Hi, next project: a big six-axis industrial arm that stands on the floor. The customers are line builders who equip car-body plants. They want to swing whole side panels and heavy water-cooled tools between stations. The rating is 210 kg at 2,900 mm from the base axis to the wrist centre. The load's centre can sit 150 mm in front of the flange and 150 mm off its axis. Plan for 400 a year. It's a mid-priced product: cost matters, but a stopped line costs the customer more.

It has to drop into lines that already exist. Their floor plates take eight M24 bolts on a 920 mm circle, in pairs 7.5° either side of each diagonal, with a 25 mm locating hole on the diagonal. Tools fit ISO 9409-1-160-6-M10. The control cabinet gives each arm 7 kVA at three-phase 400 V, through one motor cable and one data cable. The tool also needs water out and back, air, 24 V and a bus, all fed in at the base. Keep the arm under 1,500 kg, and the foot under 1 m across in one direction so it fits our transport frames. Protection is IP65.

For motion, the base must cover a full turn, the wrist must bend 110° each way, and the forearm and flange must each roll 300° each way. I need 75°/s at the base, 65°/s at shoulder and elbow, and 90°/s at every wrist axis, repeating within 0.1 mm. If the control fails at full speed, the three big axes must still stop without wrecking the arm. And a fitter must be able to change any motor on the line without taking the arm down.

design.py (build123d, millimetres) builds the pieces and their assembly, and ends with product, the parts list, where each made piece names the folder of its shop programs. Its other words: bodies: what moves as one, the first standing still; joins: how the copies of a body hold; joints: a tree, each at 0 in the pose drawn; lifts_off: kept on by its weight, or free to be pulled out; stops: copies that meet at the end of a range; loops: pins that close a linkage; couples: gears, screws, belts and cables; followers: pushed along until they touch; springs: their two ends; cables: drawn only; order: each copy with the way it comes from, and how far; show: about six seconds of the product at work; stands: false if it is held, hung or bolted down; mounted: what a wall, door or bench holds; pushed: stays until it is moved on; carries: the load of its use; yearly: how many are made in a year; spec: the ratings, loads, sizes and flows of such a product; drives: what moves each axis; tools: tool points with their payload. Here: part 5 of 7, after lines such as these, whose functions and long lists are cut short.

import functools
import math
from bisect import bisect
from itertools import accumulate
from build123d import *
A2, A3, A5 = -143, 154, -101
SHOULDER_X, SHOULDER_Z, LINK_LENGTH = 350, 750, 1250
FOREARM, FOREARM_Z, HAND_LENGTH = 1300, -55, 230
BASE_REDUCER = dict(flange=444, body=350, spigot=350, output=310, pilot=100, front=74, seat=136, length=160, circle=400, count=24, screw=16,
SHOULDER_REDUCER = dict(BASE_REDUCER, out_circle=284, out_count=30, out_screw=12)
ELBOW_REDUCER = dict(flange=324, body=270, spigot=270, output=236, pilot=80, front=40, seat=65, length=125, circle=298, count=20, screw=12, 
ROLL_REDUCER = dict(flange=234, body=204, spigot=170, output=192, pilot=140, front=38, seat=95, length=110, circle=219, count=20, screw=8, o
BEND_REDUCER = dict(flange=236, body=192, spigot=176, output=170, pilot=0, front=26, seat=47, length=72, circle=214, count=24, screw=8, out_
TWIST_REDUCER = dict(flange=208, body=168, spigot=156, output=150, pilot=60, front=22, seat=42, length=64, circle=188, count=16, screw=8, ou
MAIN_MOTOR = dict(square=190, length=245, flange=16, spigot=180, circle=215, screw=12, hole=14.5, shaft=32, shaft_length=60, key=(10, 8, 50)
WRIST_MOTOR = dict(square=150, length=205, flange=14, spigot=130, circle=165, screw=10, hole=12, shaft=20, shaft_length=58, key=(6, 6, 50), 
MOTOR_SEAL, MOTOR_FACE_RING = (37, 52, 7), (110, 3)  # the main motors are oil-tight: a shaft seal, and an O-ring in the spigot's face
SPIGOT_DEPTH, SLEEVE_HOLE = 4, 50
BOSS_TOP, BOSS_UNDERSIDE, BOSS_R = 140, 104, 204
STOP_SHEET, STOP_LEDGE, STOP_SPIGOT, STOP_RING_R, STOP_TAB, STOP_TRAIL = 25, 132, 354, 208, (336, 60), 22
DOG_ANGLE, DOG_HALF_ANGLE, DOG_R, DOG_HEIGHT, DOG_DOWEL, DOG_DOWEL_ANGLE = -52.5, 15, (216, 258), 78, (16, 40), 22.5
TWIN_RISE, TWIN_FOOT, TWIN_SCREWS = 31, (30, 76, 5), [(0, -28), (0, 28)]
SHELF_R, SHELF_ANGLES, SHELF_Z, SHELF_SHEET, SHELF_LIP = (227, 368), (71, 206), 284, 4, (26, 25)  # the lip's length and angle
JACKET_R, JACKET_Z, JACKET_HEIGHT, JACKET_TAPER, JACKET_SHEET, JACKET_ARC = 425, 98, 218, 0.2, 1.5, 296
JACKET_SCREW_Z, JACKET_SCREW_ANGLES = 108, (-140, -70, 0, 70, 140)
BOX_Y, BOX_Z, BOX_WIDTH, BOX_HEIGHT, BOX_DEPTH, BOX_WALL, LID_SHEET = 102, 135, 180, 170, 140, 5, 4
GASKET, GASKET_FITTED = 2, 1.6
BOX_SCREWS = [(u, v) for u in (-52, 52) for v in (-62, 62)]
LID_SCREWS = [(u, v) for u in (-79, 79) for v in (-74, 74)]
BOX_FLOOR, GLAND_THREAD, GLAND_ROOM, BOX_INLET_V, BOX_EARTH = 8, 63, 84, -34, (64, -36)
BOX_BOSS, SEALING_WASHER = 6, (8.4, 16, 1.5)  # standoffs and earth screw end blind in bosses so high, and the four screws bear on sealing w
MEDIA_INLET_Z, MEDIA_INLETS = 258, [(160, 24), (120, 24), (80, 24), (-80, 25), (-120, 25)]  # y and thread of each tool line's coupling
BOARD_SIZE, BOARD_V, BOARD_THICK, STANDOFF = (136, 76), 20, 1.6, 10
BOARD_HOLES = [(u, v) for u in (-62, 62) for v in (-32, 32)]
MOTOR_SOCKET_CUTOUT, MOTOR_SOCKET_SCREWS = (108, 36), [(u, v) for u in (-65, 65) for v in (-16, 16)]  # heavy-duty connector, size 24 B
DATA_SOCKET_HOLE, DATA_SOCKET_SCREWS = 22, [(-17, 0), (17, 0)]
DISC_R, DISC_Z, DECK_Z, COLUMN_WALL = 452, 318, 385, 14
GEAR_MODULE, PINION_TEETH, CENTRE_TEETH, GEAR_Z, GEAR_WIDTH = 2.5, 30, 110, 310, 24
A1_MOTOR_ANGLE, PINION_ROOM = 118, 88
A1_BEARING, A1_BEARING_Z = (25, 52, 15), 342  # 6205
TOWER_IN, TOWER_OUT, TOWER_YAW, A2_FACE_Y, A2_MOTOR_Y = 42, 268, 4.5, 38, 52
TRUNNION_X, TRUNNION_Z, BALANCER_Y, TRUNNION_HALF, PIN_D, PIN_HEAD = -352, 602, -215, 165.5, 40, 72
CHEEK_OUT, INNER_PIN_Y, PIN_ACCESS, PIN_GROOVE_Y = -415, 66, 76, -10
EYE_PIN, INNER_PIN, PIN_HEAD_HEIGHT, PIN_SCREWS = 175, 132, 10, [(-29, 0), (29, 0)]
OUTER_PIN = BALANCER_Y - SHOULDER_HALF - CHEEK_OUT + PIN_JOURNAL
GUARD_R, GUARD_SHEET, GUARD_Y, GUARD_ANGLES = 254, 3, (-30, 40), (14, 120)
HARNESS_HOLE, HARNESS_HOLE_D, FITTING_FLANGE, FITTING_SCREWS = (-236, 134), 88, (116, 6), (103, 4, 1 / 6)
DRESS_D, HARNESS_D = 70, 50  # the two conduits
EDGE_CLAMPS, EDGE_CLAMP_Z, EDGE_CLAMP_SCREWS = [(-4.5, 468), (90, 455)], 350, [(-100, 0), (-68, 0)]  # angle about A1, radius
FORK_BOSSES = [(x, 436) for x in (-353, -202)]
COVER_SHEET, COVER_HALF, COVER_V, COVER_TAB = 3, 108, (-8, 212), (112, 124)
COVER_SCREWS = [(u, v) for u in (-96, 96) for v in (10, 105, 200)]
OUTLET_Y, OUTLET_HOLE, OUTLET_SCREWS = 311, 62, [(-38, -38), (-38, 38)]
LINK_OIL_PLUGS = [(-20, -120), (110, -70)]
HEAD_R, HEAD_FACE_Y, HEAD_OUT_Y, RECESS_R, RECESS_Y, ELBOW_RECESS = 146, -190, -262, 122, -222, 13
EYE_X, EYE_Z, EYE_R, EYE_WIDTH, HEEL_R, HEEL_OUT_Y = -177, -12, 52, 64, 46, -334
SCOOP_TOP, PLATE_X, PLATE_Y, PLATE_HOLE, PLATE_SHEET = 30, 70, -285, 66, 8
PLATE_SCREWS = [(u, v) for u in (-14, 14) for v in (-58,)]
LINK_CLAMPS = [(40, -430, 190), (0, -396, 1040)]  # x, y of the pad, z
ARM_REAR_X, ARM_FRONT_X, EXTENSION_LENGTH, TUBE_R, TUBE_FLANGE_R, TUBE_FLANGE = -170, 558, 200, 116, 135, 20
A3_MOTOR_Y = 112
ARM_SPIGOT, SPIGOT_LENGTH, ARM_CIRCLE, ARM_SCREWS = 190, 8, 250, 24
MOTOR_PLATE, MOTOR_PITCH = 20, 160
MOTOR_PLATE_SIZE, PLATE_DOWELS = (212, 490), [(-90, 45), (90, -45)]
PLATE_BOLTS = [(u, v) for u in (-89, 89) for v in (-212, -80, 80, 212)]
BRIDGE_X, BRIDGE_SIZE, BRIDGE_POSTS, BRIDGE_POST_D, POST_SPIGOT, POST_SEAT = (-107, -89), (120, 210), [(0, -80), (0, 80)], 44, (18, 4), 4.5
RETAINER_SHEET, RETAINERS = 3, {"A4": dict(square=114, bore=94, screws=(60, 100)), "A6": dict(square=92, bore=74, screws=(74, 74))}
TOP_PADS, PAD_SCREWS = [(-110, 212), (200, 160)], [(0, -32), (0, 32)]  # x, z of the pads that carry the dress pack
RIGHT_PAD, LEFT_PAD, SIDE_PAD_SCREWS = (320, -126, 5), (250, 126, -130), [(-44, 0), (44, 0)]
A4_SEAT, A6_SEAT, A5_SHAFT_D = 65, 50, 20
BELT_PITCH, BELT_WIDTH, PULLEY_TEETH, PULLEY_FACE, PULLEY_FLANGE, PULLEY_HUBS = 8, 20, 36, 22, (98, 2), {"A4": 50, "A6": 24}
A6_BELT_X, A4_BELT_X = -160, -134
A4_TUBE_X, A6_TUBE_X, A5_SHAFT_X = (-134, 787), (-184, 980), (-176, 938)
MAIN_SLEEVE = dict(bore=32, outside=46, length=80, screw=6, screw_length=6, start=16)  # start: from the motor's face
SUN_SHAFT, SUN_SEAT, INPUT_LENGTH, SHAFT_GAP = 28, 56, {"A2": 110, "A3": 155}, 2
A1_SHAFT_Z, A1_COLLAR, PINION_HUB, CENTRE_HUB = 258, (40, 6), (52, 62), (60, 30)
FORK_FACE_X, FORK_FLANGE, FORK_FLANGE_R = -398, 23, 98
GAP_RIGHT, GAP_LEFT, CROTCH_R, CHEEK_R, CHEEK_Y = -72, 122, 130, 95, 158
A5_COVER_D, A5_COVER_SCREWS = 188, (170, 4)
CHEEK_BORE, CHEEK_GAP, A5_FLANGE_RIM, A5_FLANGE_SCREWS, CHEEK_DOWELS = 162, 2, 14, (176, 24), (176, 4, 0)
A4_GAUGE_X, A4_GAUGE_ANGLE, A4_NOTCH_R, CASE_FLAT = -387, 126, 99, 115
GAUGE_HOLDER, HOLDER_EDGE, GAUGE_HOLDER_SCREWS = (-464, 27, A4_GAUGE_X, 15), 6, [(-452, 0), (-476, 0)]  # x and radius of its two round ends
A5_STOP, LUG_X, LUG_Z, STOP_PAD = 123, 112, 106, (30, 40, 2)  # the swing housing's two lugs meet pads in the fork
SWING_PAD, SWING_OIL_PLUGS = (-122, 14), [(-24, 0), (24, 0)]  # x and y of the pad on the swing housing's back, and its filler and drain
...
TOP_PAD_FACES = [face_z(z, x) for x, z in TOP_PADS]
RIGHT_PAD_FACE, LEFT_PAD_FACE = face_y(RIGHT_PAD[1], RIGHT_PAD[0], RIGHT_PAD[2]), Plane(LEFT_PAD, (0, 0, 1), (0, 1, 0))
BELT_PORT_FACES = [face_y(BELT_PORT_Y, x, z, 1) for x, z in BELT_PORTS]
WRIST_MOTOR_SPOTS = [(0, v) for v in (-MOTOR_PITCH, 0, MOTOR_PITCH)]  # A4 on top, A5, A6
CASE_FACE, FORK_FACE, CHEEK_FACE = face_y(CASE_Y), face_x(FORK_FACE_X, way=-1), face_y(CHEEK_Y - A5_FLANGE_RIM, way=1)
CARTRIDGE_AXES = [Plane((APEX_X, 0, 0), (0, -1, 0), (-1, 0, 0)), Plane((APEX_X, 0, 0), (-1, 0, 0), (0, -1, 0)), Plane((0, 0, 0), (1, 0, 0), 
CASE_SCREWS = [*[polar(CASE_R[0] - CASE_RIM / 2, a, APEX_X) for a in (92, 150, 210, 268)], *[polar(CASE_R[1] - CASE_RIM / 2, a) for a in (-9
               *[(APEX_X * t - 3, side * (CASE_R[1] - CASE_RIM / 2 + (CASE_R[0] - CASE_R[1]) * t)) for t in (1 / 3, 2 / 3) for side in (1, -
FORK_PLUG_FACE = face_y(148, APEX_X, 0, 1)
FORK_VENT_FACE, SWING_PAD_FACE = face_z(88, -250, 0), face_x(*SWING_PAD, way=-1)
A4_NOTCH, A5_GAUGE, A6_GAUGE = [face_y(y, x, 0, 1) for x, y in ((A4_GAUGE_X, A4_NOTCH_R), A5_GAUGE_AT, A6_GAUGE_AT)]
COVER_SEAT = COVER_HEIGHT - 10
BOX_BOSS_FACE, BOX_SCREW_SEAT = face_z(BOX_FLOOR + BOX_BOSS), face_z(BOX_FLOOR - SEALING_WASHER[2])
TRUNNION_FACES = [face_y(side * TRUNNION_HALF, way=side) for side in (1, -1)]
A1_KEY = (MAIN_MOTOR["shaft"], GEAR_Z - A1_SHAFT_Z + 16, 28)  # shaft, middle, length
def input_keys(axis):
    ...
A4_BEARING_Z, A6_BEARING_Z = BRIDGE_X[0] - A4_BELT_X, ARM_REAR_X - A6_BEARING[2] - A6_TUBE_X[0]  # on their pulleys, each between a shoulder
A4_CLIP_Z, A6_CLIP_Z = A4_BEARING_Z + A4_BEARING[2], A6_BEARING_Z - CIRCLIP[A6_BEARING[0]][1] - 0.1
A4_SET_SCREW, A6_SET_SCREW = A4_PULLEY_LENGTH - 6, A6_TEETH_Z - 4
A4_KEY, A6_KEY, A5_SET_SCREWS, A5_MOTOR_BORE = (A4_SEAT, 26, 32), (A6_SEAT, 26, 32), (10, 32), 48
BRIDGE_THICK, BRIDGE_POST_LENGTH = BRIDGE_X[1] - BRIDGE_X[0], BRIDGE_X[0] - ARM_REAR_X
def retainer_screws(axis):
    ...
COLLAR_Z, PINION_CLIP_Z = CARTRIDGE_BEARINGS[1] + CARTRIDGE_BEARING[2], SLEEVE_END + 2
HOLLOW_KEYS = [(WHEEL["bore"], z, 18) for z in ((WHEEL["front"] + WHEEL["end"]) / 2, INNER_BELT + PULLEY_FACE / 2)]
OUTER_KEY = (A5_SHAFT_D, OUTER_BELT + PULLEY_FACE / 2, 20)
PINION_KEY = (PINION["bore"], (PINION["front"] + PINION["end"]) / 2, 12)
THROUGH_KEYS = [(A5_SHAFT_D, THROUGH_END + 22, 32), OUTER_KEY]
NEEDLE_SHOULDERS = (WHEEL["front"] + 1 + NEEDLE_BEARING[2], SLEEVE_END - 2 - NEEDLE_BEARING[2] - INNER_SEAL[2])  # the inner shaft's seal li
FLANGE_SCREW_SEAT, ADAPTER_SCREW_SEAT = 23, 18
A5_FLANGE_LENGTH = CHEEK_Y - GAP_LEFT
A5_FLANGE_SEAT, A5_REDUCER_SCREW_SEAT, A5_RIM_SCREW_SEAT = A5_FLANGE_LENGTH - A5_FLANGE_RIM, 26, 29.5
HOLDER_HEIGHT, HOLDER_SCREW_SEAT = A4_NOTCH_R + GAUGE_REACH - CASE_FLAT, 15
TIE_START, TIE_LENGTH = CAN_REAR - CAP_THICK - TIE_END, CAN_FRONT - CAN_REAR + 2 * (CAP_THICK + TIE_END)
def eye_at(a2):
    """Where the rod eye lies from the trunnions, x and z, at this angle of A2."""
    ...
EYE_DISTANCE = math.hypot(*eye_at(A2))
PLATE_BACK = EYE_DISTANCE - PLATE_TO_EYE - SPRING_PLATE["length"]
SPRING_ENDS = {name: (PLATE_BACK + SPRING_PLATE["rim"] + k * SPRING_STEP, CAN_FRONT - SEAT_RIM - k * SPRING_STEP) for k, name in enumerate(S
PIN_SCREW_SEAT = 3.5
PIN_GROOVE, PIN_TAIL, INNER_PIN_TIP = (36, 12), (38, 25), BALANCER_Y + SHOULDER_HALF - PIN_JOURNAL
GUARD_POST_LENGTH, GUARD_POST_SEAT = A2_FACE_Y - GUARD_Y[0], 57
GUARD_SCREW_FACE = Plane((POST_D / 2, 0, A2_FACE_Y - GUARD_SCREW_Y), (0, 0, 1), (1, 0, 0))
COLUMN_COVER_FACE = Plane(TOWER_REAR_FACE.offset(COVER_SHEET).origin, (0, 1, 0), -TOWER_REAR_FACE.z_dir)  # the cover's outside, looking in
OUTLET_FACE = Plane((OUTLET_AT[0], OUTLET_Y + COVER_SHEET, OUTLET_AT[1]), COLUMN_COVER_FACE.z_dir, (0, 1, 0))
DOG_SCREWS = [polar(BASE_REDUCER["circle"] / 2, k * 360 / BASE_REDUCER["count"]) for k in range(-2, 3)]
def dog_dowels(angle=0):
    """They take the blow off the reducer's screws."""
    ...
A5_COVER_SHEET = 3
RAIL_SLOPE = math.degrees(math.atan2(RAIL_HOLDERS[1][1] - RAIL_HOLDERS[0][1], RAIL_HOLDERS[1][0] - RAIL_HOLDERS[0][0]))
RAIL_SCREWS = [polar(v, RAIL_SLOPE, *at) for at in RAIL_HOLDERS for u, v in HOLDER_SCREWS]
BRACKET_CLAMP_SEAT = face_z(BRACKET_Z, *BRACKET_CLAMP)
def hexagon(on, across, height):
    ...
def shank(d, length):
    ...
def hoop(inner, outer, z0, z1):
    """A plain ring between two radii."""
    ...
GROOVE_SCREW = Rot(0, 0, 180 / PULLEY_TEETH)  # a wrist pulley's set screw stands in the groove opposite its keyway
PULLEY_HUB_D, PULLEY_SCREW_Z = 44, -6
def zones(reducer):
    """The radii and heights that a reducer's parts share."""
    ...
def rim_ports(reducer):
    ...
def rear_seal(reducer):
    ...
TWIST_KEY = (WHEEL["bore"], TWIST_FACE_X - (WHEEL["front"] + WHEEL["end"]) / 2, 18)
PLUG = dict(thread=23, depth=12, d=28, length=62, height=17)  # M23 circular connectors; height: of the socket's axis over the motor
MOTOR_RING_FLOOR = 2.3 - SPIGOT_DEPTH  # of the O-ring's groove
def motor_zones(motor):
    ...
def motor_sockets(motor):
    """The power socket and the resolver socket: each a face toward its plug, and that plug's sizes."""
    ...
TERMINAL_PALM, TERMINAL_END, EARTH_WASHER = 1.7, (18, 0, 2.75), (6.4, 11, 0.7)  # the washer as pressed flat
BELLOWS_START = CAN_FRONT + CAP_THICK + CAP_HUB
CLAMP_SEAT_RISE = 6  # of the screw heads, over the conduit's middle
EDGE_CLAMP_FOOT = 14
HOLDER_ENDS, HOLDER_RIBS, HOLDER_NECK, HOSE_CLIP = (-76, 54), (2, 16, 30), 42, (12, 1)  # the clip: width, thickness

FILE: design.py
def make_hose_holder():
    """A ball joint for the tool hose, which runs along Y; its foot stands on z = 0."""
    bore, (rear, front) = DRESS_D / 2 + 0.5, HOLDER_ENDS
    ribs = [corner for y in HOLDER_RIBS for corner in ((53, y), (59, y), (59, y + 4), (53, y + 4))]
    with BuildPart() as holder:
        add(turned([(bore, rear), (50, rear, 2), (50, rear + 7, 2), (43, rear + 10), (44, -58, 8), (53, -48), (58, -48), (58, -42), (53, -42), *ribs, (HOLDER_NECK, 34), (HOLDER_NECK, front), (bore, front)], face_y(0, z=HOLDER_FOOT, way=1)))
        add([stud(face_y(HOLDER_RIBS[0], side * 55, HOLDER_FOOT - 14, 1), 20, 34 - HOLDER_RIBS[0], 0, 2) for side in (1, -1)])  # its hinge and its catch
        add(slab(Plane.XY, oblong(40, 68), 28, 4))
        holes("screws", face_z(0, way=-1), HOLDER_SCREWS, 8, 18, flat_end=True)
    return holder.part


TUBE_CLAMP_HALF = 25


def make_tube_clamp():
    """A split block round the boom, which runs along X."""
    with BuildPart() as clamp:
        add(slab(face_z(-TUBE_CLAMP_HALF), oblong(44, 68), 2 * TUBE_CLAMP_HALF - 4, 4))
        add(stud(face_x(-30), BOOM_D, 60), mode=Mode.SUBTRACT)
        add(slab(face_z(-1), oblong(60, 40, 0, 20), 2), mode=Mode.SUBTRACT)
        holes("screw holes", face_z(TUBE_CLAMP_HALF - 4), HOLDER_SCREWS, CLEARANCE[8], 2 * TUBE_CLAMP_HALF)
    return clamp.part


FLANGE_CLAMP_SCREWS = [face_y(-18, -FLANGE_D / 2 - 24), face_z(-20, FLANGE_D / 2 + 42, 25, -1)]  # across the ring's slit, and across the socket's


def make_flange_clamp():
    """A slit clamping ring for the tool flange, with a slit socket for the boom on +X."""
    r = FLANGE_D / 2
    with BuildPart() as clamp:
        add(hoop(r, r + 14, -6, 6))
        add(slab(face_z(-20), oblong(58, 58, r + 33, 5), 40, 5))
        add(slab(face_z(-10), oblong(30, 36, -r - 19), 20, 3))
        add(stud(face_x(BOOM_START), BOOM_D, 60), mode=Mode.SUBTRACT)
        add([slab(face_z(-11), oblong(40, 3, -r - 16), 22), slab(face_z(-1), oblong(50, 40, BOOM_START + 25, 20), 2)], mode=Mode.SUBTRACT)
        for on in FLANGE_CLAMP_SCREWS:
            holes("screw hole", on, [(0, 0)], CLEARANCE[8], 19, flat_end=True)
            holes("thread", on, [(0, 0)], 8, 42, flat_end=True)
    return clamp.part


def make_wear_ring():
    r = DRESS_D / 2
    with BuildPart() as guard:
        add(turned([(r, -18, 0), (r + 5, -18, 2), (r + 14, -8, 12), (r + 14, 8, 12), (r + 5, 18, 2), (r, 18, 0)]))
    return guard.part


ELBOW_RADIUS, ELBOW_FLANGE = 48, 6


def make_outlet_elbow():
    """A flanged elbow for the dress pack's conduit; it turns toward +X."""
    r = DRESS_D / 2
    with BuildPart() as elbow:
        add(slab(Plane.XY, oblong(96, 96), ELBOW_FLANGE, 10))
        add(Solid.revolve(Face(face_z(ELBOW_FLANGE) * Wire.make_circle(r + 5)), 90, Axis((ELBOW_RADIUS, 0, ELBOW_FLANGE), (0, 1, 0))))
        add([stud(face_z(-1), 2 * r + 1, ELBOW_FLANGE + 1), Solid.revolve(Face(face_z(ELBOW_FLANGE) * Wire.make_circle(r + 0.5)), 90, Axis((ELBOW_RADIUS, 0, ELBOW_FLANGE), (0, 1, 0)))], mode=Mode.SUBTRACT)
        holes("screw holes", face_z(ELBOW_FLANGE), OUTLET_SCREWS, CLEARANCE[6], ELBOW_FLANGE + 1)
    return elbow.part


SOCKET_FLANGE, SOCKET_BACK = 4, 22


def make_motor_socket():
    """A bulkhead housing of size 24 B, with its insert and locking lever."""
    with BuildPart() as socket:
        add(slab(Plane.XY, oblong(140, 43), SOCKET_FLANGE, 4))
        add(slab(Plane.XY, oblong(120, 43), 29, 5))
        add(slab(face_z(-SOCKET_BACK), oblong(MOTOR_SOCKET_CUTOUT[0] - 4, MOTOR_SOCKET_CUTOUT[1] - 2), SOCKET_BACK, 3))
        add(slab(face_z(18), oblong(110, 35), 12, 3), mode=Mode.SUBTRACT)
        add(slab(face_x(-50), [(20, 12), (34, 20), (34, 34), (30, 34), (30, 23), (20, 18)], 100))
        holes("screw holes", face_z(SOCKET_FLANGE), MOTOR_SOCKET_SCREWS, CLEARANCE[4], SOCKET_FLANGE + 1)
    return socket.part


def make_data_socket():
    with BuildPart() as socket:
        add(slab(Plane.XY, oblong(44, 26), SOCKET_FLANGE, 6))
        add([stud(Plane.XY, PLUG["thread"], 22), stud(face_z(-SOCKET_BACK), DATA_SOCKET_HOLE - 1, SOCKET_BACK)])
        add(stud(face_z(10), 19, 13), mode=Mode.SUBTRACT)
        holes("screw holes", face_z(SOCKET_FLANGE), DATA_SOCKET_SCREWS, CLEARANCE[4], SOCKET_FLANGE + 1)
    return socket.part


def make_media_coupling(thread, bore=0, length=37):
    """A bulkhead coupling for one tool line."""
    with BuildPart() as coupling:
        add(turned([(bore / 2, -20), *shank(thread, 20)[1:], (14, 0), (14, length - 1), (13, length), (bore / 2, length)]))
        add(hexagon(Plane.XY, 32, 9) - stud(Plane.XY, 20, 9))
    return coupling.part


def make_standoff():
    with BuildPart() as standoff:
        add(turned([*shank(3, 6), (0, 0)]))
        add(hexagon(Plane.XY, 5.5, STANDOFF))
        add(stud(face_z(STANDOFF - 7), 3, 7), mode=Mode.SUBTRACT)
    return standoff.part


def make_tool_plug():
    """A hooded plug with its locking lever."""
    with BuildPart() as plug:
        add(stud(Plane.XY, 24, 24))
        add(pad(face_z(20), 60, 34, 46, 6, -6))
        add(slab(face_z(56), oblong(64, 20, 0, 22), 4, 3))
    return plug.part


# ================================================================ where each copy goes, on which body, and in which order
BASE = Rot(0, 0, -90)
LINK = BASE * Pos(SHOULDER_X, 0, SHOULDER_Z) * Rot(0, A2 + 90, 0)
ARM = LINK * Pos(0, 0, LINK_LENGTH) * Rot(0, A3 - 90, 0)
WRIST = ARM * Pos(FOREARM, 0, FOREARM_Z)
HAND = WRIST * Rot(0, A5, 0)
BALANCER = BASE * Plane((TRUNNION_X, BALANCER_Y, TRUNNION_Z), (eye_at(A2)[1], 0, -eye_at(A2)[0]), (eye_at(A2)[0], 0, eye_at(A2)[1])).location
# The reducers' screws and the A5 flange's are class 10.9, with 2.4 d of thread or more in cast aluminium; the others are 8.8.
# Screws, set screws, studs and the rod's eye are set in thread locker, which also seals
# the holes that reach an oil room. The faces of motors, covers and tubes are closed with flange sealant. All gears run in oil, which fills a room
# by a third and leaves air to expand; A1's takes 3.3 l, so that its flat gears dip. A5's and A6's reducers share the swing housing's oil. The counterbalance's eye is greased.
PLACES, BODIES, JOINS, ORDER = {}, {"base": []}, [], []
TURN_OVER = Rot(180, 0, 0)


def up(z):
    return Pos(0, 0, z)


def spot(place, *at):
    return [round(v, 4) for v in (place * Pos(*at or (0, 0, 0))).position]


def way(place, *along):
    return [round(v, 7) for v in (place * Pos(*along or (0, 0, 1))).position - place.position]


def last(name):
    return f"{name}-{len(PLACES[name])}"


def copy(name, place, body, to=None, by="press"):
    PLACES.setdefault(name, []).append(place)
    BODIES.setdefault(body, []).append(last(name))
    if to:
        JOINS.append([last(name), to, by])
    return last(name)


def step(copies, place=None, travel=0):
    """Copies come along the place's Z: from above it, or with a negative travel from below."""
    return {"put": copies, "from": way(place, 0, 0, math.copysign(1, travel)), "travel": abs(travel)} if travel else {"put": copies}


def put(name, place, body, travel=0, to=None, by="press"):
    return step([copy(name, place, body, to, by)], place, travel)


def group(name, place, travel, *steps):
    """What is built aside first, and then put as one."""
    ORDER.append({"group": name, "steps": list(steps)})
    return step(["@" + name], place, travel)


def pattern(name, frame, on, spots, body, travel, to=None):
    return step([copy(name, frame * on.location * Pos(u, v), body, to) for u, v in spots], frame * on.location, travel)


def screws(d, length, frame, on, spots, body, kind="Screw"):
    return pattern(f"{kind} M{d}x{length}", frame, on, spots, body, length + 5)


def key(place, shaft, z, length, body, seat_in):
    return put(f"Key {KEY[shaft][0]}x{KEY[shaft][1]}x{length}", place * key_floor(shaft, z).location, body, 12, seat_in)


def set_screw(place, bore, z, d, length, body):
    return screws(d, length, place, set_screw_face(bore + 2 * length, z), [(0, 0)], body, "Set screw")


def dowels(name, size, frame, on, depth, body, to):
    """A reducer's output is pinned to its link, so that the mastering holds."""
    return pattern(name, frame, on.offset(-depth), size["dowels"], body, depth + 5, to)


def bearing(size, place, travel, outer, inner):
    """outer and inner: the body, and the copy that the ring is pressed to."""
    return step([copy(f"Bearing {size} outer ring", place, *outer), copy(f"Bearing {size} inner ring", place, *inner)], place, travel)


def reducer(axis, size, case, carrier, drive, travel=0):
    """case, carrier and drive (the input): each a place and a body."""
    z, name = zones(size), axis + " reducer "
    parts = [copy(name + "case", *case), copy(name + "carrier", *carrier), copy(name + "input", *drive), copy(name + "seal", *case), copy(name + "O-ring", *case)]
    parts += [copy(name + "main bearing", case[0] * up(height + 0.05), case[1]) for height in (z["plate"], z["rear"] - 3 - z["bearing"])]
    parts += [copy(name + "disc", carrier[0] * up(height), carrier[1]) for height in (z["discs"][0], sum(z["discs"]) / 2 + 0.25)]
    parts += [copy(name + "crank", carrier[0] * Pos(u, v), carrier[1]) for u, v in z["cranks"]]
    parts += [copy(name + "face ring", *carrier)] if z["cranks"] else []
    parts += [copy(name + "input seal", case[0] * up(size["length"] + rear_seal(size)[2] + 0.5) * TURN_OVER, case[1])] if rear_seal(size) else []
    parts += [copy(name + "front seal", carrier[0] * up(3), carrier[1])] if size is ROLL_REDUCER else []
    return step(parts, case[0], travel)


def case_bolts(size, length, place, body, spots=None):
    return screws(size["screw"], length, place, face_z(size["front"], way=-1), spots or case_screws(size), body)


MOTORS = {}


def motor(axis, size, place, body, travel=0):
    z, name = motor_zones(size), "Main motor " if size is MAIN_MOTOR else "Wrist motor "
    parts = [copy(name + "housing", place, body), copy(name + "stator", place, body), copy(name + "rotor", place, axis + " rotor"), copy(name + "brake", place * up(z["brake"]), body), copy(name + "resolver", place * up(z["resolver"]), body)]
    if size is MAIN_MOTOR:
        parts += [copy(name + "shaft seal", place * up(0.5 + MOTOR_SEAL[2]) * TURN_OVER, body), copy(name + "face ring", place * up((MOTOR_RING_FLOOR - SPIGOT_DEPTH) / 2), body)]
    MOTORS[axis] = dict(size=size, place=place, body=body, stator=parts[1], rotor=parts[2])
    return step(parts + [copy(name + "bearing", place * up(height), body) for height in z["bearings"]], place, travel)


def motor_bolts(axis, length):
    m = MOTORS[axis]
    return screws(m["size"]["screw"], length, m["place"], face_z(m["size"]["flange"]), ring(m["size"]["circle"], 4), m["body"])


def plugs(axis):
    m = MOTORS[axis]
    return [put("Motor plug" if plug is PLUG else "Main power plug", m["place"] * on.location, m["body"], plug["depth"] + (4 if plug is PLUG else 22)) for on, plug in motor_sockets(m["size"])]


def input_place(axis, place):
    return place * up(-MAIN_MOTOR["shaft_length"] - SHAFT_GAP - INPUT_LENGTH[axis])


def geared_motor(axis, place, body):
    """A main motor with its sleeve and input shaft."""
    size, turning, shaft = MAIN_SLEEVE, axis + " rotor", input_place(axis, place)
    hub = place * up(-size["start"] - size["length"])
    return group(axis + " motor", place, 300, motor(axis, MAIN_MOTOR, place, body), put("Main sleeve", hub, turning, -70),
                 group(axis + " input", shaft, -50, put(axis + " input shaft", shaft, turning), *[key(shaft, *k, turning, axis + " input shaft-1") for k in input_keys(axis)]),
                 *[set_screw(hub, size["bore"], size["length"] * t, size["screw"], size["screw_length"], turning) for t in (0.25, 0.75)])


def clamp(name, frame, on, conduit, body, length):
    return [put(name, frame * on.location, body, 30), screws(6, length, frame, on.offset(conduit / 2 + CLAMP_RISE + CLAMP_SEAT_RISE), clamp_screws(conduit), body)]


def twin_clamp(on, body, *path):
    place = BASE * on.location
    return [{"put": [copy("Twin clamp", place, body)], "path": [way(place, *move) for move in path]}, screws(6, 16, BASE, on.offset(TWIN_FOOT[2]), TWIN_SCREWS, body)]


def pin(name, frame, on, body, length):
    return [put(name, frame * on.location, body, length + 30), screws(6, 16, frame, on.offset(PIN_SCREW_SEAT), PIN_SCREWS, body)]


def earth(place, body):
    """A protective earth point, on a spot that is kept free of paint."""
    return [put("Ring terminal", place, body, 10), put("Earth lock washer", place * up(TERMINAL_PALM), body, 10), screws(6, 10 if body != "base" else 8, place, face_z(TERMINAL_PALM + EARTH_WASHER[2]), [(0, 0)], body)]


def then(*steps):
    ORDER.extend(steps)


# ---------------------------------------------------------------- base
STOP_RING = BASE * up(STOP_LEDGE) * Rot(0, 0, DOG_ANGLE + 180)
then(put("Base frame", BASE, "base"), put("Sealing cap", BASE * up(BOSS_UNDERSIDE), "base", -20, "Base frame-1"), put("Drain nipple", BASE * DRAIN_FACE.location, "base", 20),
     put("Drain valve", BASE * DRAIN_VALVE_FACE.location, "base", 30), put("Stop ring", STOP_RING, "stop ring", 60),
     *[put("Base buffer", BASE * on.location, "base", 25) for on in A1_BUFFER_SEATS], *twin_clamp(LOOP_LOW_SEAT, "base", (0, 0, 30)),
     put("Loop shelf", BASE * up(SHELF_Z), "base", 60), screws(6, 14, BASE, face_z(SHELF_Z + SHELF_SHEET), PILLAR_SPOTS, "base", "Button screw"),
     put("Jacket", BASE, "base", 260),  # it springs open at its gap to come off the finished robot
     *[screws(6, 10, BASE, jacket_screw_face(a, JACKET_SHEET), [(0, 0)], "base", "Button screw") for a in JACKET_SCREW_ANGLES])
MOTOR_BOX, DATA_BOX = [BASE * on.location for on in BOX_SEATS]
LID_Z = BOX_DEPTH + GASKET_FITTED
LID_TOP = face_z(LID_Z + LID_SHEET)
for name, box, gland in (("motor box", MOTOR_BOX, "Cable gland"), ("data box", DATA_BOX, "Data gland")):
    inlet = box * Pos(0, BOX_INLET_V)
    then(group(name, box, 50, put("Junction box", box, "base"), put(gland, inlet * TURN_OVER, "base", 20), put("Gland nut", inlet * up(BOX_FLOOR), "base", 140)),
         pattern("Sealing washer", box, BOX_SCREW_SEAT, BOX_SCREWS, "base", 25), screws(8, 20, box, face_z(BOX_FLOOR), BOX_SCREWS, "base"), *earth(box * Pos(*BOX_EARTH, BOX_FLOOR + BOX_BOSS) * Rot(0, 0, 180), "base"))
BOARD = DATA_BOX * Pos(0, BOARD_V, BOX_FLOOR + BOX_BOSS + STANDOFF)
then(pattern("Standoff", BOARD, face_z(-STANDOFF), BOARD_HOLES, "base", 12), put("Resolver board", BOARD, "base", 140), screws(3, 6, BOARD, face_z(BOARD_THICK), BOARD_HOLES, "base"))
for box, name, spots in ((MOTOR_BOX, "Motor", MOTOR_SOCKET_SCREWS), (DATA_BOX, "Data", DATA_SOCKET_SCREWS)):
    then(put("Box gasket", box * up(BOX_DEPTH), "base", 20), put(name + " box lid", box * up(LID_Z), "base", 20), screws(5, 16, box, LID_TOP, LID_SCREWS, "base"), put(name + " socket", box * LID_TOP.location, "base", 40), screws(4, 8, box, LID_TOP.offset(SOCKET_FLANGE), spots, "base"))
MEDIA = [BASE * POST_FACE.location * Pos(y, -MEDIA_INLET_Z) for y, d in MEDIA_INLETS]
then(*[put("Media coupling" if k < 2 else "Air coupling" if k == 2 else "Tool line socket", place, "base", 30) for k, place in enumerate(MEDIA)])

# ---------------------------------------------------------------- A1: the column takes gear and reducer from below, and is set on the base
A1_MESH = A1_MOTOR_ANGLE + (A1_MOTOR_ANGLE % (360 / PINION_TEETH) - 180 / PINION_TEETH) * PINION_TEETH / CENTRE_TEETH  # a tooth in the pinion's gap
A1_REDUCER, A1_INPUT, A1_MOTOR = BASE * up(BOSS_TOP), BASE * Rot(0, 0, A1_MESH), BASE * A1_MOTOR_FACE.location
A1_SHAFT, A1_PINION = A1_INPUT * up(A1_SHAFT_Z), A1_MOTOR * up(GEAR_Z - DECK_Z)
STOP_DOG = A1_REDUCER * Rot(0, 0, DOG_ANGLE) * up(BASE_REDUCER["front"]) * TURN_OVER
PLAIN_SCREWS = [(u, v) for u, v in case_screws(BASE_REDUCER) if math.dist((u, -v), polar(BASE_REDUCER["circle"] / 2, DOG_ANGLE)) > 110]
then(group("column", BASE, 320, put("Column", BASE, "column"), *twin_clamp(LOOP_TOP_SEAT, "column", (3, 0, 6), (6, 0, 9), (0, 0, 70)), bearing(6205, BASE * up(A1_BEARING_Z), -100, ("column", "Column-1"), ("A1 input", "A1 input shaft-1")),
           group("centre gear", BASE, -110, put("A1 input shaft", A1_SHAFT, "A1 input"), key(A1_SHAFT, *A1_KEY, "A1 input", "A1 input shaft-1"), put("Centre gear", A1_INPUT * up(GEAR_Z), "A1 input", 60, "A1 input shaft-1")),
           reducer("A1", BASE_REDUCER, (A1_REDUCER, "column"), (A1_REDUCER, "base"), (A1_INPUT * up(BOSS_TOP), "A1 input"), -80), case_bolts(BASE_REDUCER, 90, A1_REDUCER, "column", PLAIN_SCREWS),
           pattern("Dowel 16x40", STOP_DOG, face_z(-DOG_DOWEL[1] / 2), dog_dowels(), "column", 100, "A1 reducer case-1"), put("Stop dog", STOP_DOG, "column", 100), screws(16, 120, STOP_DOG, face_z(STOP_SHEET), DOG_SCREWS, "column")),
     screws(16, 60, BASE, face_z(BOSS_UNDERSIDE, way=-1), output_screws(BASE_REDUCER), "base"))
FITTING = BASE * Pos(*HARNESS_HOLE, DECK_Z)
then(*[{**s, "travel": 620} for s in (*clamp("Conduit clamp 50", BASE, DECK_CLAMP_SEAT, HARNESS_D, "column", 60), put("Cable bush", FITTING, "column", 30), screws(6, 16, FITTING, face_z(FITTING_FLANGE[1]), ring(*FITTING_SCREWS), "column"))])
then(group("A1 motor", BASE, 620, motor("A1", MAIN_MOTOR, A1_MOTOR, "column"), put("A1 pinion", A1_PINION, "A1 rotor", -60), set_screw(A1_PINION, MAIN_MOTOR["shaft"], PINION_HUB[1] - 14, 8, 10, "A1 rotor")), motor_bolts("A1", 35), *plugs("A1"))
then(put("Oil plug", BASE * OIL_PLUG_FACE.location, "column", 120), *earth(BASE * COLUMN_EARTH_FACE.location, "column"))
then({"put": [copy("Gauge cartridge", BASE * A1_GAUGE.location, "column")], "path": [way(BASE, 0, 0, 110), way(BASE, -120, 0, 0)]}, put("Long gauge cartridge", BASE * A2_GAUGE.location, "column", 75))
then(*[put("Shoulder buffer", BASE * on.location, "column", 25) for on in A2_BUFFER_SEATS], screws(20, 25, BASE, face_y(CHEEK_OUT - 12), FORK_BOSSES, "column"))
then(*clamp("Conduit clamp 50", BASE, LOW_CLAMP_SEAT, HARNESS_D, "column", 60))

for angle, at in zip(GUARD_POST_ANGLES, GUARD_POSTS):
    post = BASE * face_y(A2_FACE_Y, *at).location * Rot(0, 0, angle)
    then(put("Guard post", post, "column", 20), screws(8, 70, post, face_z(GUARD_POST_SEAT), [(0, 0)], "column"))
GUARD = BASE * face_y(GUARD_Y[1], SHOULDER_X, SHOULDER_Z).location
then(put("Guard strip", GUARD, "column", 80), *[screws(5, 10, post, GUARD_SCREW_FACE.offset(GUARD_SHEET), [(0, 0)], "column", "Button screw") for post in PLACES["Guard post"]])

# ---------------------------------------------------------------- A2: the reducer goes on the link arm, and both on the column
A2_CARRIER, A2_CASE, A2_MOTOR = BASE * face_y(A2_FACE_Y, SHOULDER_X, SHOULDER_Z).location, LINK * face_y(A2_FACE_Y).location, BASE * A2_MOTOR_FACE.location
then(group("link arm", A2_CARRIER, 560, put("Link arm", LINK, "link"), reducer("A2", SHOULDER_REDUCER, (A2_CASE, "link"), (A2_CARRIER, "column"), (A2_CARRIER, "A2 rotor"), -60), case_bolts(SHOULDER_REDUCER, 100, A2_CASE, "link"),
           pattern("Oil plug", LINK, LINK_OIL_FACE, LINK_OIL_PLUGS, "link", 260), put("Core plug", LINK * CORE_HOLE_FACE.location, "link", 130, "Link arm-1")),
     screws(12, 50, BASE, A2_SCREW_SEAT, output_screws(SHOULDER_REDUCER), "column"))
then(geared_motor("A2", A2_MOTOR, "column"), motor_bolts("A2", 45), *plugs("A2"))

# ---------------------------------------------------------------- counterbalance, closed on a press and pinned between column and link arm
ROD = BALANCER * up(EYE_DISTANCE - PLATE_TO_EYE)
EYE = BALANCER * Plane((0, 0, EYE_DISTANCE), (0, 0, 1), (0, 1, 0)).location
FRONT_CAP, REAR_CAP = BALANCER * up(CAN_FRONT), BALANCER * up(CAN_REAR) * TURN_OVER
TIE_RODS, TRUNNIONS = ring(TIE_CIRCLE, 4), [BALANCER * on.offset(-TRUNNION_BEARING[2] / 2).location for on in TRUNNION_FACES]
EYE_SIDES, INNER_PIN_AT = [side * up(EYE_WIDTH / 2 - 0.5 - EYE_SEAL[2]) for side in (EYE, EYE * TURN_OVER)], BASE * face_y(INNER_PIN_TIP, TRUNNION_X, TRUNNION_Z, 1).location
then(group("counterbalance", BALANCER, -800, put("Trunnion band", BALANCER, "balancer"),
           *[step([copy("Trunnion bearing", place, "balancer", "Trunnion band-1"), copy("Trunnion bearing ball", place, "column")], place, 30) for place in TRUNNIONS],
           put("Front tube", BALANCER * up(BAND_HALF - CAN_SEAT), "balancer", 20), put("Rear tube", BALANCER * up(CAN_REAR), "balancer", -20),
           put("End cap", FRONT_CAP, "balancer", 20), put("Bush", FRONT_CAP * up(CAP_THICK + CAP_HUB - BUSH[2] - 1), "balancer", 30, "End cap-1"),
           put("Spring seat", FRONT_CAP * TURN_OVER, "balancer", 570), *[put(name, BALANCER * up(rear), "balancer", -570) for name, (rear, front) in SPRING_ENDS.items()],
           group("rod", ROD, -760, put("Spring rod", ROD, "rod"), put("Spring plate", BALANCER * up(PLATE_BACK), "rod", -60), put("Lock nut M24", ROD * up(-SPRING_PLATE["web"]) * TURN_OVER, "rod", 50),
                 {"put": [copy("Guide ring", BALANCER * up(PLATE_BACK + (SPRING_PLATE["rim"] - GUIDE_RING[2]) / 2), "rod")], "in_place": "wound"}),
           put("End cap", REAR_CAP, "balancer", 20), put("Breather cap", REAR_CAP * up(CAP_THICK + CAP_HUB), "balancer", 20, "End cap-2"), pattern("Tie rod", BALANCER, face_z(TIE_START), TIE_RODS, "balancer", -TIE_LENGTH - 20),
           *[pattern("Nut M16", cap, face_z(CAP_THICK), TIE_RODS, "balancer", 30) for cap in (FRONT_CAP, REAR_CAP)], put("Bellows", BALANCER * up(BELLOWS_START), "balancer", 180),
           group("rod eye", ROD, 50, put("Rod eye", EYE, "rod"), *[put("Eye bearing", side * up(-EYE_BEARING[2] - 0.5), "rod", 30, "Rod eye-1") for side in EYE_SIDES],
                 *[put("Eye seal", side, "rod", 10, "Rod eye-1") for side in EYE_SIDES])),
     *pin("Outer pin", BASE, OUTER_PIN_FACE, "column", OUTER_PIN), put("Inner pin", INNER_PIN_AT, "column", 400),
     screws(10, 20, BASE, PIN_SET_SCREW.offset(PIN_GROOVE[0] / 2 - 20), [(0, 0)], "column", "Set screw"), *pin("Eye pin", LINK, EYE_PIN_FACE, "link", EYE_PIN),
     put("Grease nipple", LINK * EYE_PIN_FACE.offset(PIN_SCREW_SEAT).location, "link", 20), put("Access plug", BASE * PIN_PLUG_FACE.location, "column", 20, "Column-1"))

# ---------------------------------------------------------------- the arm, built on a bench
A3_CASE, A3_CARRIER = ARM * face_y(HEAD_FACE_Y, way=1).location, LINK * face_y(HEAD_FACE_Y, z=LINK_LENGTH, way=1).location
A3_MOTOR = ARM * Plane(A3_MOTOR_FACE.origin, (0, 0, 1), A3_MOTOR_FACE.z_dir).location
PLATE, ELBOW_SCREW_SEAT = ARM * ARM_REAR_FACE.location, face_y(RECESS_Y, z=LINK_LENGTH)
A4_MOTOR, A5_MOTOR, A6_MOTOR = [PLATE * Pos(u, v, MOTOR_PLATE) for u, v in WRIST_MOTOR_SPOTS]


def forearm(x, z=0):
    """On the forearm's axis, looking forward."""
    return ARM * face_x(x, 0, FOREARM_Z + z).location


def arm_belt(x, side):
    """It is laid round the driven pulley, and hangs there until its motor comes."""
    return {"put": [copy("Arm belt", forearm(x) * Rot(0, 0, 90 * side), "arm")], "in_place": "wound"}


def belted_motor(axis, place, x, side):
    """It goes in from the rear with its pulley, into the slack belt. It is levered out until the span, gauged through its port, carries 320 N, and its screws are tightened."""
    pulley, turning = forearm(x, side * MOTOR_PITCH), axis + " rotor"
    return [group(axis + " motor", place, 110, motor(axis, WRIST_MOTOR, place, "arm"), put(axis + " motor pulley", pulley, turning, 60), set_screw(pulley, WRIST_MOTOR["shaft"], PULLEY_SCREW_Z, 6, 12, turning)), motor_bolts(axis, 30)]


def retainer_bolts(axis, place):
    return screws(5, 10, place, face_z(RETAINER_SHEET), retainer_screws(axis), "arm", "Button screw")


A4_LINE, A6_LINE, A5_LINE = forearm(A4_TUBE_X[0]), forearm(A6_TUBE_X[0]), forearm(A5_SHAFT_X[0])
PLATE_FRONT, BRIDGE, EXTENSION = forearm(ARM_REAR_X), forearm(BRIDGE_X[1]) * TURN_OVER, forearm(ARM_FRONT_X)
A4_RETAINER = BRIDGE * up(BRIDGE_THICK)
# A5's motor draws out to the rear with its shaft, and the outer two with their pulleys; only a new belt needs the cassette drawn.
CASSETTE = group("cassette", PLATE, 1170, put("Motor plate", PLATE, "arm"),
                 motor("A5", WRIST_MOTOR, A5_MOTOR, "arm", 70), motor_bolts("A5", 30),
                 group("A5 shaft", A5_LINE, 50, put("A5 shaft", A5_LINE, "A5 rotor"), put("A5 spline sleeve", forearm(A5_SHAFT_X[1]) * TURN_OVER, "A5 rotor", -40, "A5 shaft-1")),
                 *[set_screw(A5_LINE, A5_SHAFT_D, z, 6, 6, "A5 rotor") for z in A5_SET_SCREWS],
                 group("A6 tube", A6_LINE, 1150, put("A6 tube", A6_LINE, "A6 shaft"), put("A6 spline sleeve", forearm(A6_TUBE_X[1]) * TURN_OVER, "A6 shaft", -40, "A6 tube-1"),
                       key(A6_LINE, *A6_KEY, "A6 shaft", "A6 tube-1"), group("A6 pulley", A6_LINE, -60, put("A6 pulley", A6_LINE, "A6 shaft"), put("Pulley flange", forearm(A6_BELT_X + PULLEY_FACE), "A6 shaft", 10, "A6 pulley-1")),
                       set_screw(A6_LINE, A6_SEAT, A6_SET_SCREW, 5, 6, "A6 shaft"),
                       put("A6 retainer", PLATE_FRONT, "arm", -30), bearing(61812, A6_LINE * up(A6_BEARING_Z), -20, ("arm", "Motor plate-1"), ("A6 shaft", "A6 pulley-1")), put("Circlip 60", A6_LINE * up(A6_CLIP_Z + 0.05), "A6 shaft", -10)),
                 retainer_bolts("A6", PLATE_FRONT), arm_belt(A6_BELT_X, -1), pattern("Bridge post", PLATE_FRONT, Plane.XY, BRIDGE_POSTS, "arm", 80),
                 group("A4 tube", A4_LINE, 1130, put("A4 tube", A4_LINE, "A4 shaft"), key(A4_LINE, *A4_KEY, "A4 shaft", "A4 tube-1"),
                       group("bridge", A4_LINE, -80, put("A4 pulley", A4_LINE, "A4 shaft"), put("Pulley flange", forearm(A4_BELT_X + PULLEY_FACE), "A4 shaft", 40, "A4 pulley-1"),
                             put("A4 retainer", A4_RETAINER, "arm", -40), bearing(61816, A4_LINE * up(A4_BEARING_Z), 40, ("arm", "Bearing bridge-1"), ("A4 shaft", "A4 pulley-1")),
                             put("Circlip 80", A4_LINE * up(A4_CLIP_Z + 0.05), "A4 shaft", 30), put("Bearing bridge", BRIDGE, "arm", -40), retainer_bolts("A4", A4_RETAINER)),
                       set_screw(A4_LINE, A4_SEAT, A4_SET_SCREW, 6, 6, "A4 shaft"), arm_belt(A4_BELT_X, 1)),
                 screws(10, 100, forearm(BRIDGE_X[1]), Plane.XY, BRIDGE_POSTS, "arm"))
then(group("arm", A3_CASE, 260, put("Arm housing", ARM, "arm"), reducer("A3", ELBOW_REDUCER, (A3_CASE, "arm"), (A3_CARRIER, "link"), (A3_MOTOR * up(HEAD_FACE_Y - A3_MOTOR_Y), "A3 rotor"), -90), case_bolts(ELBOW_REDUCER, 55, A3_CASE, "arm"),
           *[put("Oil plug", A3_CASE * on.offset(-1).location, "arm", 15) for on in rim_ports(ELBOW_REDUCER)], dowels("Dowel 12x30", ELBOW_REDUCER, A3_CARRIER, face_z(0, way=-1), 15, "link", "A3 reducer carrier-1"),
           *[put("Buffer", ARM * on.location, "arm", 25) for on in A3_BUFFER_SEATS], geared_motor("A3", A3_MOTOR, "arm"), motor_bolts("A3", 35),
           put("Extension", EXTENSION, "arm", 20), *[{"put": [copy("Flange screw M8x40", EXTENSION * Pos(u, v, TUBE_FLANGE), "arm")], "path": [way(EXTENSION, 0, 0, 45), way(EXTENSION, u / 2, v / 2, 0)]} for u, v in ring(ARM_CIRCLE, ARM_SCREWS)],
           pattern("Dowel 8x24", ARM, ARM_REAR_FACE.offset(-12), PLATE_DOWELS, "arm", 20, "Arm housing-1"), CASSETTE, screws(10, 35, PLATE, face_z(MOTOR_PLATE), PLATE_BOLTS, "arm"),
           *belted_motor("A4", A4_MOTOR, A4_BELT_X, 1), *belted_motor("A6", A6_MOTOR, A6_BELT_X, -1), *[put("Core plug", ARM * on.location, "arm", 20, "Arm housing-1") for on in BELT_PORT_FACES],
           *[s for axis in ("A3", "A4", "A5", "A6") for s in plugs(axis)]),
     screws(12, 50, LINK, ELBOW_SCREW_SEAT, output_screws(ELBOW_REDUCER), "link", "Flange screw"),
     put("Oil plug", LINK * ELBOW_OIL_FACE.location, "link", 60), *earth(LINK * LINK_EARTH_FACE.location, "link"),
     {"put": [copy("Long gauge cartridge", LINK * A3_GAUGE.location, "link")], "path": [way(LINK * A3_GAUGE.location, 0, 0, 75), way(LINK * A3_GAUGE.location, 0, -250, 0)]})

# ---------------------------------------------------------------- the wrist, one exchangeable unit
INPUT_AXIS, CROSS_AXIS, A5_AXIS = [WRIST * on.location for on in CARTRIDGE_AXES]
A6_AXIS = HAND * Plane((0, 0, 0), (0, -1, 0), (1, 0, 0)).location * Rot(0, 0, 180 - A5)  # turned so that its teeth mesh
A4_REDUCER, A6_REDUCER = WRIST * FORK_FACE.location, HAND * face_x(TWIST_FACE_X, way=-1).location
A5_CASE, A5_CARRIER, A6_INPUT = HAND * face_y(GAP_LEFT).location, WRIST * face_y(GAP_LEFT).location, A6_AXIS * up(TWIST_FACE_X) * TURN_OVER
CROSS_PINION = CROSS_AXIS * Rot(0, 0, 180 / PINION["teeth"])
INPUT_SHAFTS, A4_GAUGE = INPUT_AXIS * Rot(0, 0, 180), WRIST * Rot(-A4_GAUGE_ANGLE, 0, 0) * up(CASE_FLAT)


def cartridge(name, axis, outer, inner=None):
    """A cartridge with its hollow shaft and mitre wheel, and the pinion shaft that runs in them: each a place and a body.
    The spacer is ground to the gap measured between the cones, and the wheel is pressed home on them. The shim is picked for 0.1 of backlash."""
    (place, body), splined = outer, name == "input"
    shafts = ("Input hollow shaft", "Input pinion shaft") if splined else ("Hollow shaft", "Pinion shaft")
    housing, hollow, shaft = [f"{piece}-{len(PLACES.get(piece, [])) + 1}" for piece in ("Cartridge", *shafts)]
    tapered = lambda at: bearing(32008, at, -80, ("fork", housing), (body, hollow))
    steps = [put("Cartridge", axis, "fork"), put("Cartridge shim", axis * up(CARTRIDGE_SEAT), "fork", -65), put("O-ring", axis * up(sum(CARTRIDGE_GROOVE[1:]) / 2), "fork", -55), tapered(axis * up(COLLAR_Z) * TURN_OVER),
             group(name + " shaft", place, 100, put(shafts[0], place, body), put("Needle bearing", place * up(WHEEL["front"] + 1), body, -25, hollow),
                   put("Inner seal", place * up(NEEDLE_SHOULDERS[1] + INNER_SEAL[2]) * TURN_OVER, body, -30, hollow), put("Needle bearing", place * up(SLEEVE_END - 1 - NEEDLE_BEARING[2]), body, 25, hollow)),
             put("Preload spacer", place * up(CARTRIDGE_BEARINGS[1] - SPACER[2]), body, -60), tapered(axis * up(CARTRIDGE_BEARINGS[0])),
             {"put": key(place, *HOLLOW_KEYS[0], body, hollow)["put"], "path": [way(place, 6, 0, 0), way(place, 0, 0, -30)]}, put("Mitre wheel", place, body, -30, hollow),
             put("Shaft seal", axis * up(CARTRIDGE_SEAT + CARTRIDGE_FLANGE[1] - 1) * TURN_OVER, "fork", -50, housing)]
    steps += [] if splined else [key(place, *HOLLOW_KEYS[1], body, hollow)]
    if inner:
        place, body = inner
        steps += [group(name + " pinion", place, -170, put(shafts[1], place, body), key(place, *PINION_KEY, body, shaft), put("Mitre pinion", place, body, -25, shaft), put("Thrust washer", place * up(PINION["end"] + 0.05), body, 170)),
                  put("Thrust washer", place * up(SLEEVE_END + 0.05), body, 50), put("Circlip 20", place * up(PINION_CLIP_Z + 0.05), body, 50)]
        steps += [] if splined else [key(place, *OUTER_KEY, body, shaft)]
    return [group(name + " cartridge", axis, 220, *steps), screws(6, 20, axis, face_z(CARTRIDGE_SEAT + CARTRIDGE_FLANGE[1]), ring(*CARTRIDGE_SCREWS), "fork")]


def wrist_pulley(name, place, bore, body):
    """It slides on with its set screw started."""
    return [group(body + " pulley", place, 70, put(name, place, body), {**set_screw(place * GROOVE_SCREW, bore, PULLEY_FACE / 2, 5, 16, body), "travel": 45})]


def wrist_belt(level, roller):
    """It slides on over its pulleys; then its roller goes in between the runs, and is moved out against one."""
    x, z, out = roller
    place = A5_AXIS * Pos(x, z, out) * Rot(0, 0, 180 * (z < 0))
    return [put("Wrist belt", A5_AXIS * Pos(APEX_X, 0, level), "fork", 70), {"put": [copy("Tension roller", place, "fork")], "path": [way(place, 0, -8, 0), way(place, 0, 0, 70)]},
            screws(8, 30, place, face_z(ROLLER_SEAT), [(0, 0)], "fork")]


def stop_pad(side):
    return put("Stop pad", WRIST * Rot(0, side * A5_STOP, 0) * face_z(-side * (LUG_Z + STOP_PAD[2]), LUG_X, way=side).location, "fork", 10, "Wrist fork-1", "glue")


def round_the_fork(length, x, spots, body, kind="Screw"):
    """M8 screws that come in beside the fork's neck, from above and from below, and then go back along it."""
    halves = [(side, screws(8, length, WRIST, face_x(x), [s for s in spots if side * s[1] > 0], body, kind)) for side in (1, -1)]
    return [{"put": half["put"], "path": [way(WRIST, length + 3, 0, 0), way(WRIST, 0, 0, side * 140)]} for side, half in halves]


FLANGE, BELT_COVER, A5_FLANGE = HAND * face_x(TWIST_FACE_X).location, WRIST * CASE_FACE.location, WRIST * face_y(GAP_LEFT, way=1).location
# Before the wrist is pushed on, the A4 tube's slot and its dog are turned to the robot's left, with the brakes released.
# Cone, flare and countersinks lead the three shafts in; the splines meet one after the other, as flange and swing housing are rocked.
then(put("Wrist housing", forearm(ARM_FRONT_X + EXTENSION_LENGTH), "arm", 260))
then(group("wrist", A4_REDUCER, -300, put("Wrist fork", WRIST, "fork"), stop_pad(1), stop_pad(-1), *cartridge("input", INPUT_AXIS, (INPUT_SHAFTS, "A6 shaft"), (INPUT_SHAFTS, "A5 rotor")), *cartridge("cross", CROSS_AXIS, (CROSS_AXIS, "A6 cross shaft"), (CROSS_PINION, "A5 cross shaft")),
           group("swing", WRIST, 260, put("Swing housing", HAND, "swing"), pattern("Oil plug", HAND, SWING_PAD_FACE, SWING_OIL_PLUGS, "swing", 20),
                 put("Swing seal", A5_AXIS * up(CARTRIDGE_NOSE - 0.5) * TURN_OVER, "swing", -30, "Swing housing-1"), bearing(61818, A5_AXIS * up(CARTRIDGE_NOSE), 30, ("swing", "Swing housing-1"), ("fork",)),  # the inner ring floats on the third cartridge
                 reducer("A5", BEND_REDUCER, (A5_CASE, "swing"), (A5_CARRIER, "fork"), (A5_CARRIER, "A5 input"), -50), case_bolts(BEND_REDUCER, 40, A5_CASE, "swing"),
                 group("A6 reducer", A6_REDUCER, -140, reducer("A6", TWIST_REDUCER, (A6_REDUCER, "swing"), (A6_REDUCER, "flange"), (A6_INPUT, "A6 input")), put("Wheel shim", A6_AXIS * up(WHEEL["end"]), "A6 input", -30),
                       key(A6_INPUT, *TWIST_KEY, "A6 input", "A6 reducer input-1"),
                       put("Mitre wheel", A6_AXIS, "A6 input", -30, "A6 reducer input-1")),
                 case_bolts(TWIST_REDUCER, 40, A6_REDUCER, "swing"), put("Gauge cartridge", HAND * A6_GAUGE.location, "swing", 42)),
           put("A5 flange", A5_FLANGE, "fork", 50), pattern("Dowel 6x20", WRIST, CHEEK_FACE.offset(-10), ring(*CHEEK_DOWELS), "fork", 30, "A5 flange-1"), screws(6, 25, A5_FLANGE, face_z(A5_RIM_SCREW_SEAT), ring(*A5_FLANGE_SCREWS), "fork"),
           pattern("Dowel 8x36", A5_FLANGE, face_z(-10), BEND_REDUCER["dowels"], "fork", 55, "A5 flange-1"), screws(8, 40, A5_FLANGE, face_z(A5_REDUCER_SCREW_SEAT), output_screws(BEND_REDUCER), "fork", "Flange screw"),
           put("A5 cover", A5_FLANGE * up(A5_FLANGE_LENGTH), "fork", 20), screws(5, 10, A5_FLANGE, face_z(A5_FLANGE_LENGTH + A5_COVER_SHEET), ring(*A5_COVER_SCREWS), "fork", "Button screw"),
           group("through shaft", A5_AXIS, 260, put("Through shaft", A5_AXIS, "A5 input", 0, "A5 reducer input-1"), key(A5_AXIS, *THROUGH_KEYS[0], "A5 input", "Through shaft-1")),
           *cartridge("idler", A5_AXIS, (A5_AXIS, "A6 idler")),
           *wrist_pulley("Inner pulley", CROSS_AXIS * up(INNER_BELT), WHEEL["bore"], "A6 cross shaft"), *wrist_pulley("Inner pulley", A5_AXIS * up(INNER_BELT), WHEEL["bore"], "A6 idler"), *wrist_belt(INNER_BELT, ROLLERS[0]),
           key(A5_AXIS, *OUTER_KEY, "A5 input", "Through shaft-1"), *wrist_pulley("Outer pulley", CROSS_PINION * up(OUTER_BELT), A5_SHAFT_D, "A5 cross shaft"),
           *wrist_pulley("Outer pulley", A5_AXIS * up(OUTER_BELT), A5_SHAFT_D, "A5 input"), *wrist_belt(OUTER_BELT, ROLLERS[1]),
           put("Belt cover", BELT_COVER, "fork", 40), screws(6, 35, BELT_COVER, face_z(COVER_SEAT), CASE_SCREWS, "fork"),

           dowels("Dowel 8x24", ROLL_REDUCER, WRIST, FORK_FACE, 12, "fork", "Wrist fork-1"),
           reducer("A4", ROLL_REDUCER, (A4_REDUCER, "arm"), (A4_REDUCER, "fork"), (A4_REDUCER, "A4 shaft"), 40), *round_the_fork(35, FORK_FACE_X + FORK_FLANGE, output_screws(ROLL_REDUCER), "fork", "Flange screw"),
           *[put("Oil plug", A4_REDUCER * on.offset(-1).location, "arm", 15) for on in rim_ports(ROLL_REDUCER)],
           *[put("Oil plug", WRIST * on.location, "fork", 20) for on in (FORK_PLUG_FACE, FORK_VENT_FACE)], put("Gauge cartridge", WRIST * A5_GAUGE.location, "fork", 42),
           dowels("Dowel 8x24", TWIST_REDUCER, FLANGE, Plane.XY, 12, "flange", "A6 reducer carrier-1"), put("Tool flange", FLANGE, "flange", 20), screws(8, 35, FLANGE, face_z(FLANGE_SCREW_SEAT), output_screws(TWIST_REDUCER), "flange")),
     *round_the_fork(130, FORK_FACE_X - ROLL_REDUCER["front"], case_screws(ROLL_REDUCER), "arm"),
     put("Gauge holder", A4_GAUGE, "arm", 20), screws(6, 25, A4_GAUGE, face_z(HOLDER_SCREW_SEAT), GAUGE_HOLDER_SCREWS, "arm"), put("Gauge cartridge", A4_GAUGE * Pos(A4_GAUGE_X, 0, HOLDER_HEIGHT), "arm", 42))

# ---------------------------------------------------------------- covers, clamps and the dress pack
ELBOW = BASE * OUTLET_FACE.location
then(group("column cover", BASE * TOWER_REAR_FACE.location, 160, put("Column cover", BASE * COLUMN_COVER_FACE.location, "column"), put("Outlet elbow", ELBOW, "column", 20), screws(6, 16, ELBOW, face_z(ELBOW_FLANGE), OUTLET_SCREWS, "column"),
           pattern("Nut M6", ELBOW, face_z(-COVER_SHEET, way=-1), OUTLET_SCREWS, "column", 14)),
     screws(6, 10, BASE, TOWER_REAR_FACE.offset(COVER_SHEET), COVER_SCREWS, "column", "Button screw"))
for on in EDGE_CLAMP_SEATS:
    then(put("Edge clamp", BASE * on.location, "column", 20), screws(6, 25, BASE, on.offset(EDGE_CLAMP_FOOT), EDGE_CLAMP_SCREWS, "column"))
CLAMP_PLATE = LINK * CLAMP_PLATE_FACE.location
then(group("clamp plate", CLAMP_PLATE, 20, put("Clamp plate", CLAMP_PLATE, "link"), put("Conduit collar", CLAMP_PLATE, "link", 20, "Clamp plate-1", "snap")), screws(8, 20, LINK, CLAMP_PLATE_FACE.offset(PLATE_SHEET), PLATE_SCREWS, "link"))
for x, y, z in LINK_CLAMPS:
    then(*clamp("Conduit clamp 70", LINK, face_y(y, x, z), DRESS_D, "link", 70))
BRACKET_UNDERSIDE = lambda on: flipped(on).offset(BRACKET_SHEET)
then(*clamp("Conduit clamp 50", ARM, ARM_CLAMP_SEAT, HARNESS_D, "arm", 60), put("Clamp bracket", ARM * RIGHT_PAD_FACE.location, "arm", 20), screws(8, 16, ARM, RIGHT_PAD_FACE.offset(BRACKET_SHEET), SIDE_PAD_SCREWS, "arm"),
     *clamp("Conduit clamp 70", ARM, BRACKET_CLAMP_SEAT, DRESS_D, "arm", 70), pattern("Nut M6", ARM, BRACKET_UNDERSIDE(BRACKET_CLAMP_SEAT), clamp_screws(DRESS_D), "arm", 14),
     *clamp("Conduit clamp 70", ARM, LEFT_PAD_FACE, DRESS_D, "arm", 70))
HOLDERS = [ARM * Plane((x, RAIL_Y, z), (math.sin(math.radians(RAIL_SLOPE)), 0, -math.cos(math.radians(RAIL_SLOPE))), (0, 1, 0)).location for x, z in RAIL_HOLDERS]
then(step([copy("Hose rail", ARM * face_y(RAIL_Y).location, "arm")], ARM, 30), *[screws(8, 16, ARM, on.offset(RAIL_SHEET), PAD_SCREWS, "arm") for on in TOP_PAD_FACES],
     *[put("Hose holder", place, "arm", 20) for place in HOLDERS], screws(8, 16, ARM, face_y(RAIL_Y - RAIL_SHEET), RAIL_SCREWS, "arm"))
FLANGE_CLAMP = HAND * Plane((BOOM_X, 0, 0), (0, -1, 0), (1, 0, 0)).location
BOOM, ADAPTER = FLANGE_CLAMP * Rot(BOOM_TILT, 0, 0), HAND * face_x(HAND_LENGTH).location
TUBE_CLAMP = BOOM * Plane((BOOM_OUT, BOOM_HOLDER, 0), (0, 1, 0), (1, 0, 0)).location
TOOL_HOLDER = TUBE_CLAMP * up(-TUBE_CLAMP_HALF) * Rot(0, 180, 0)
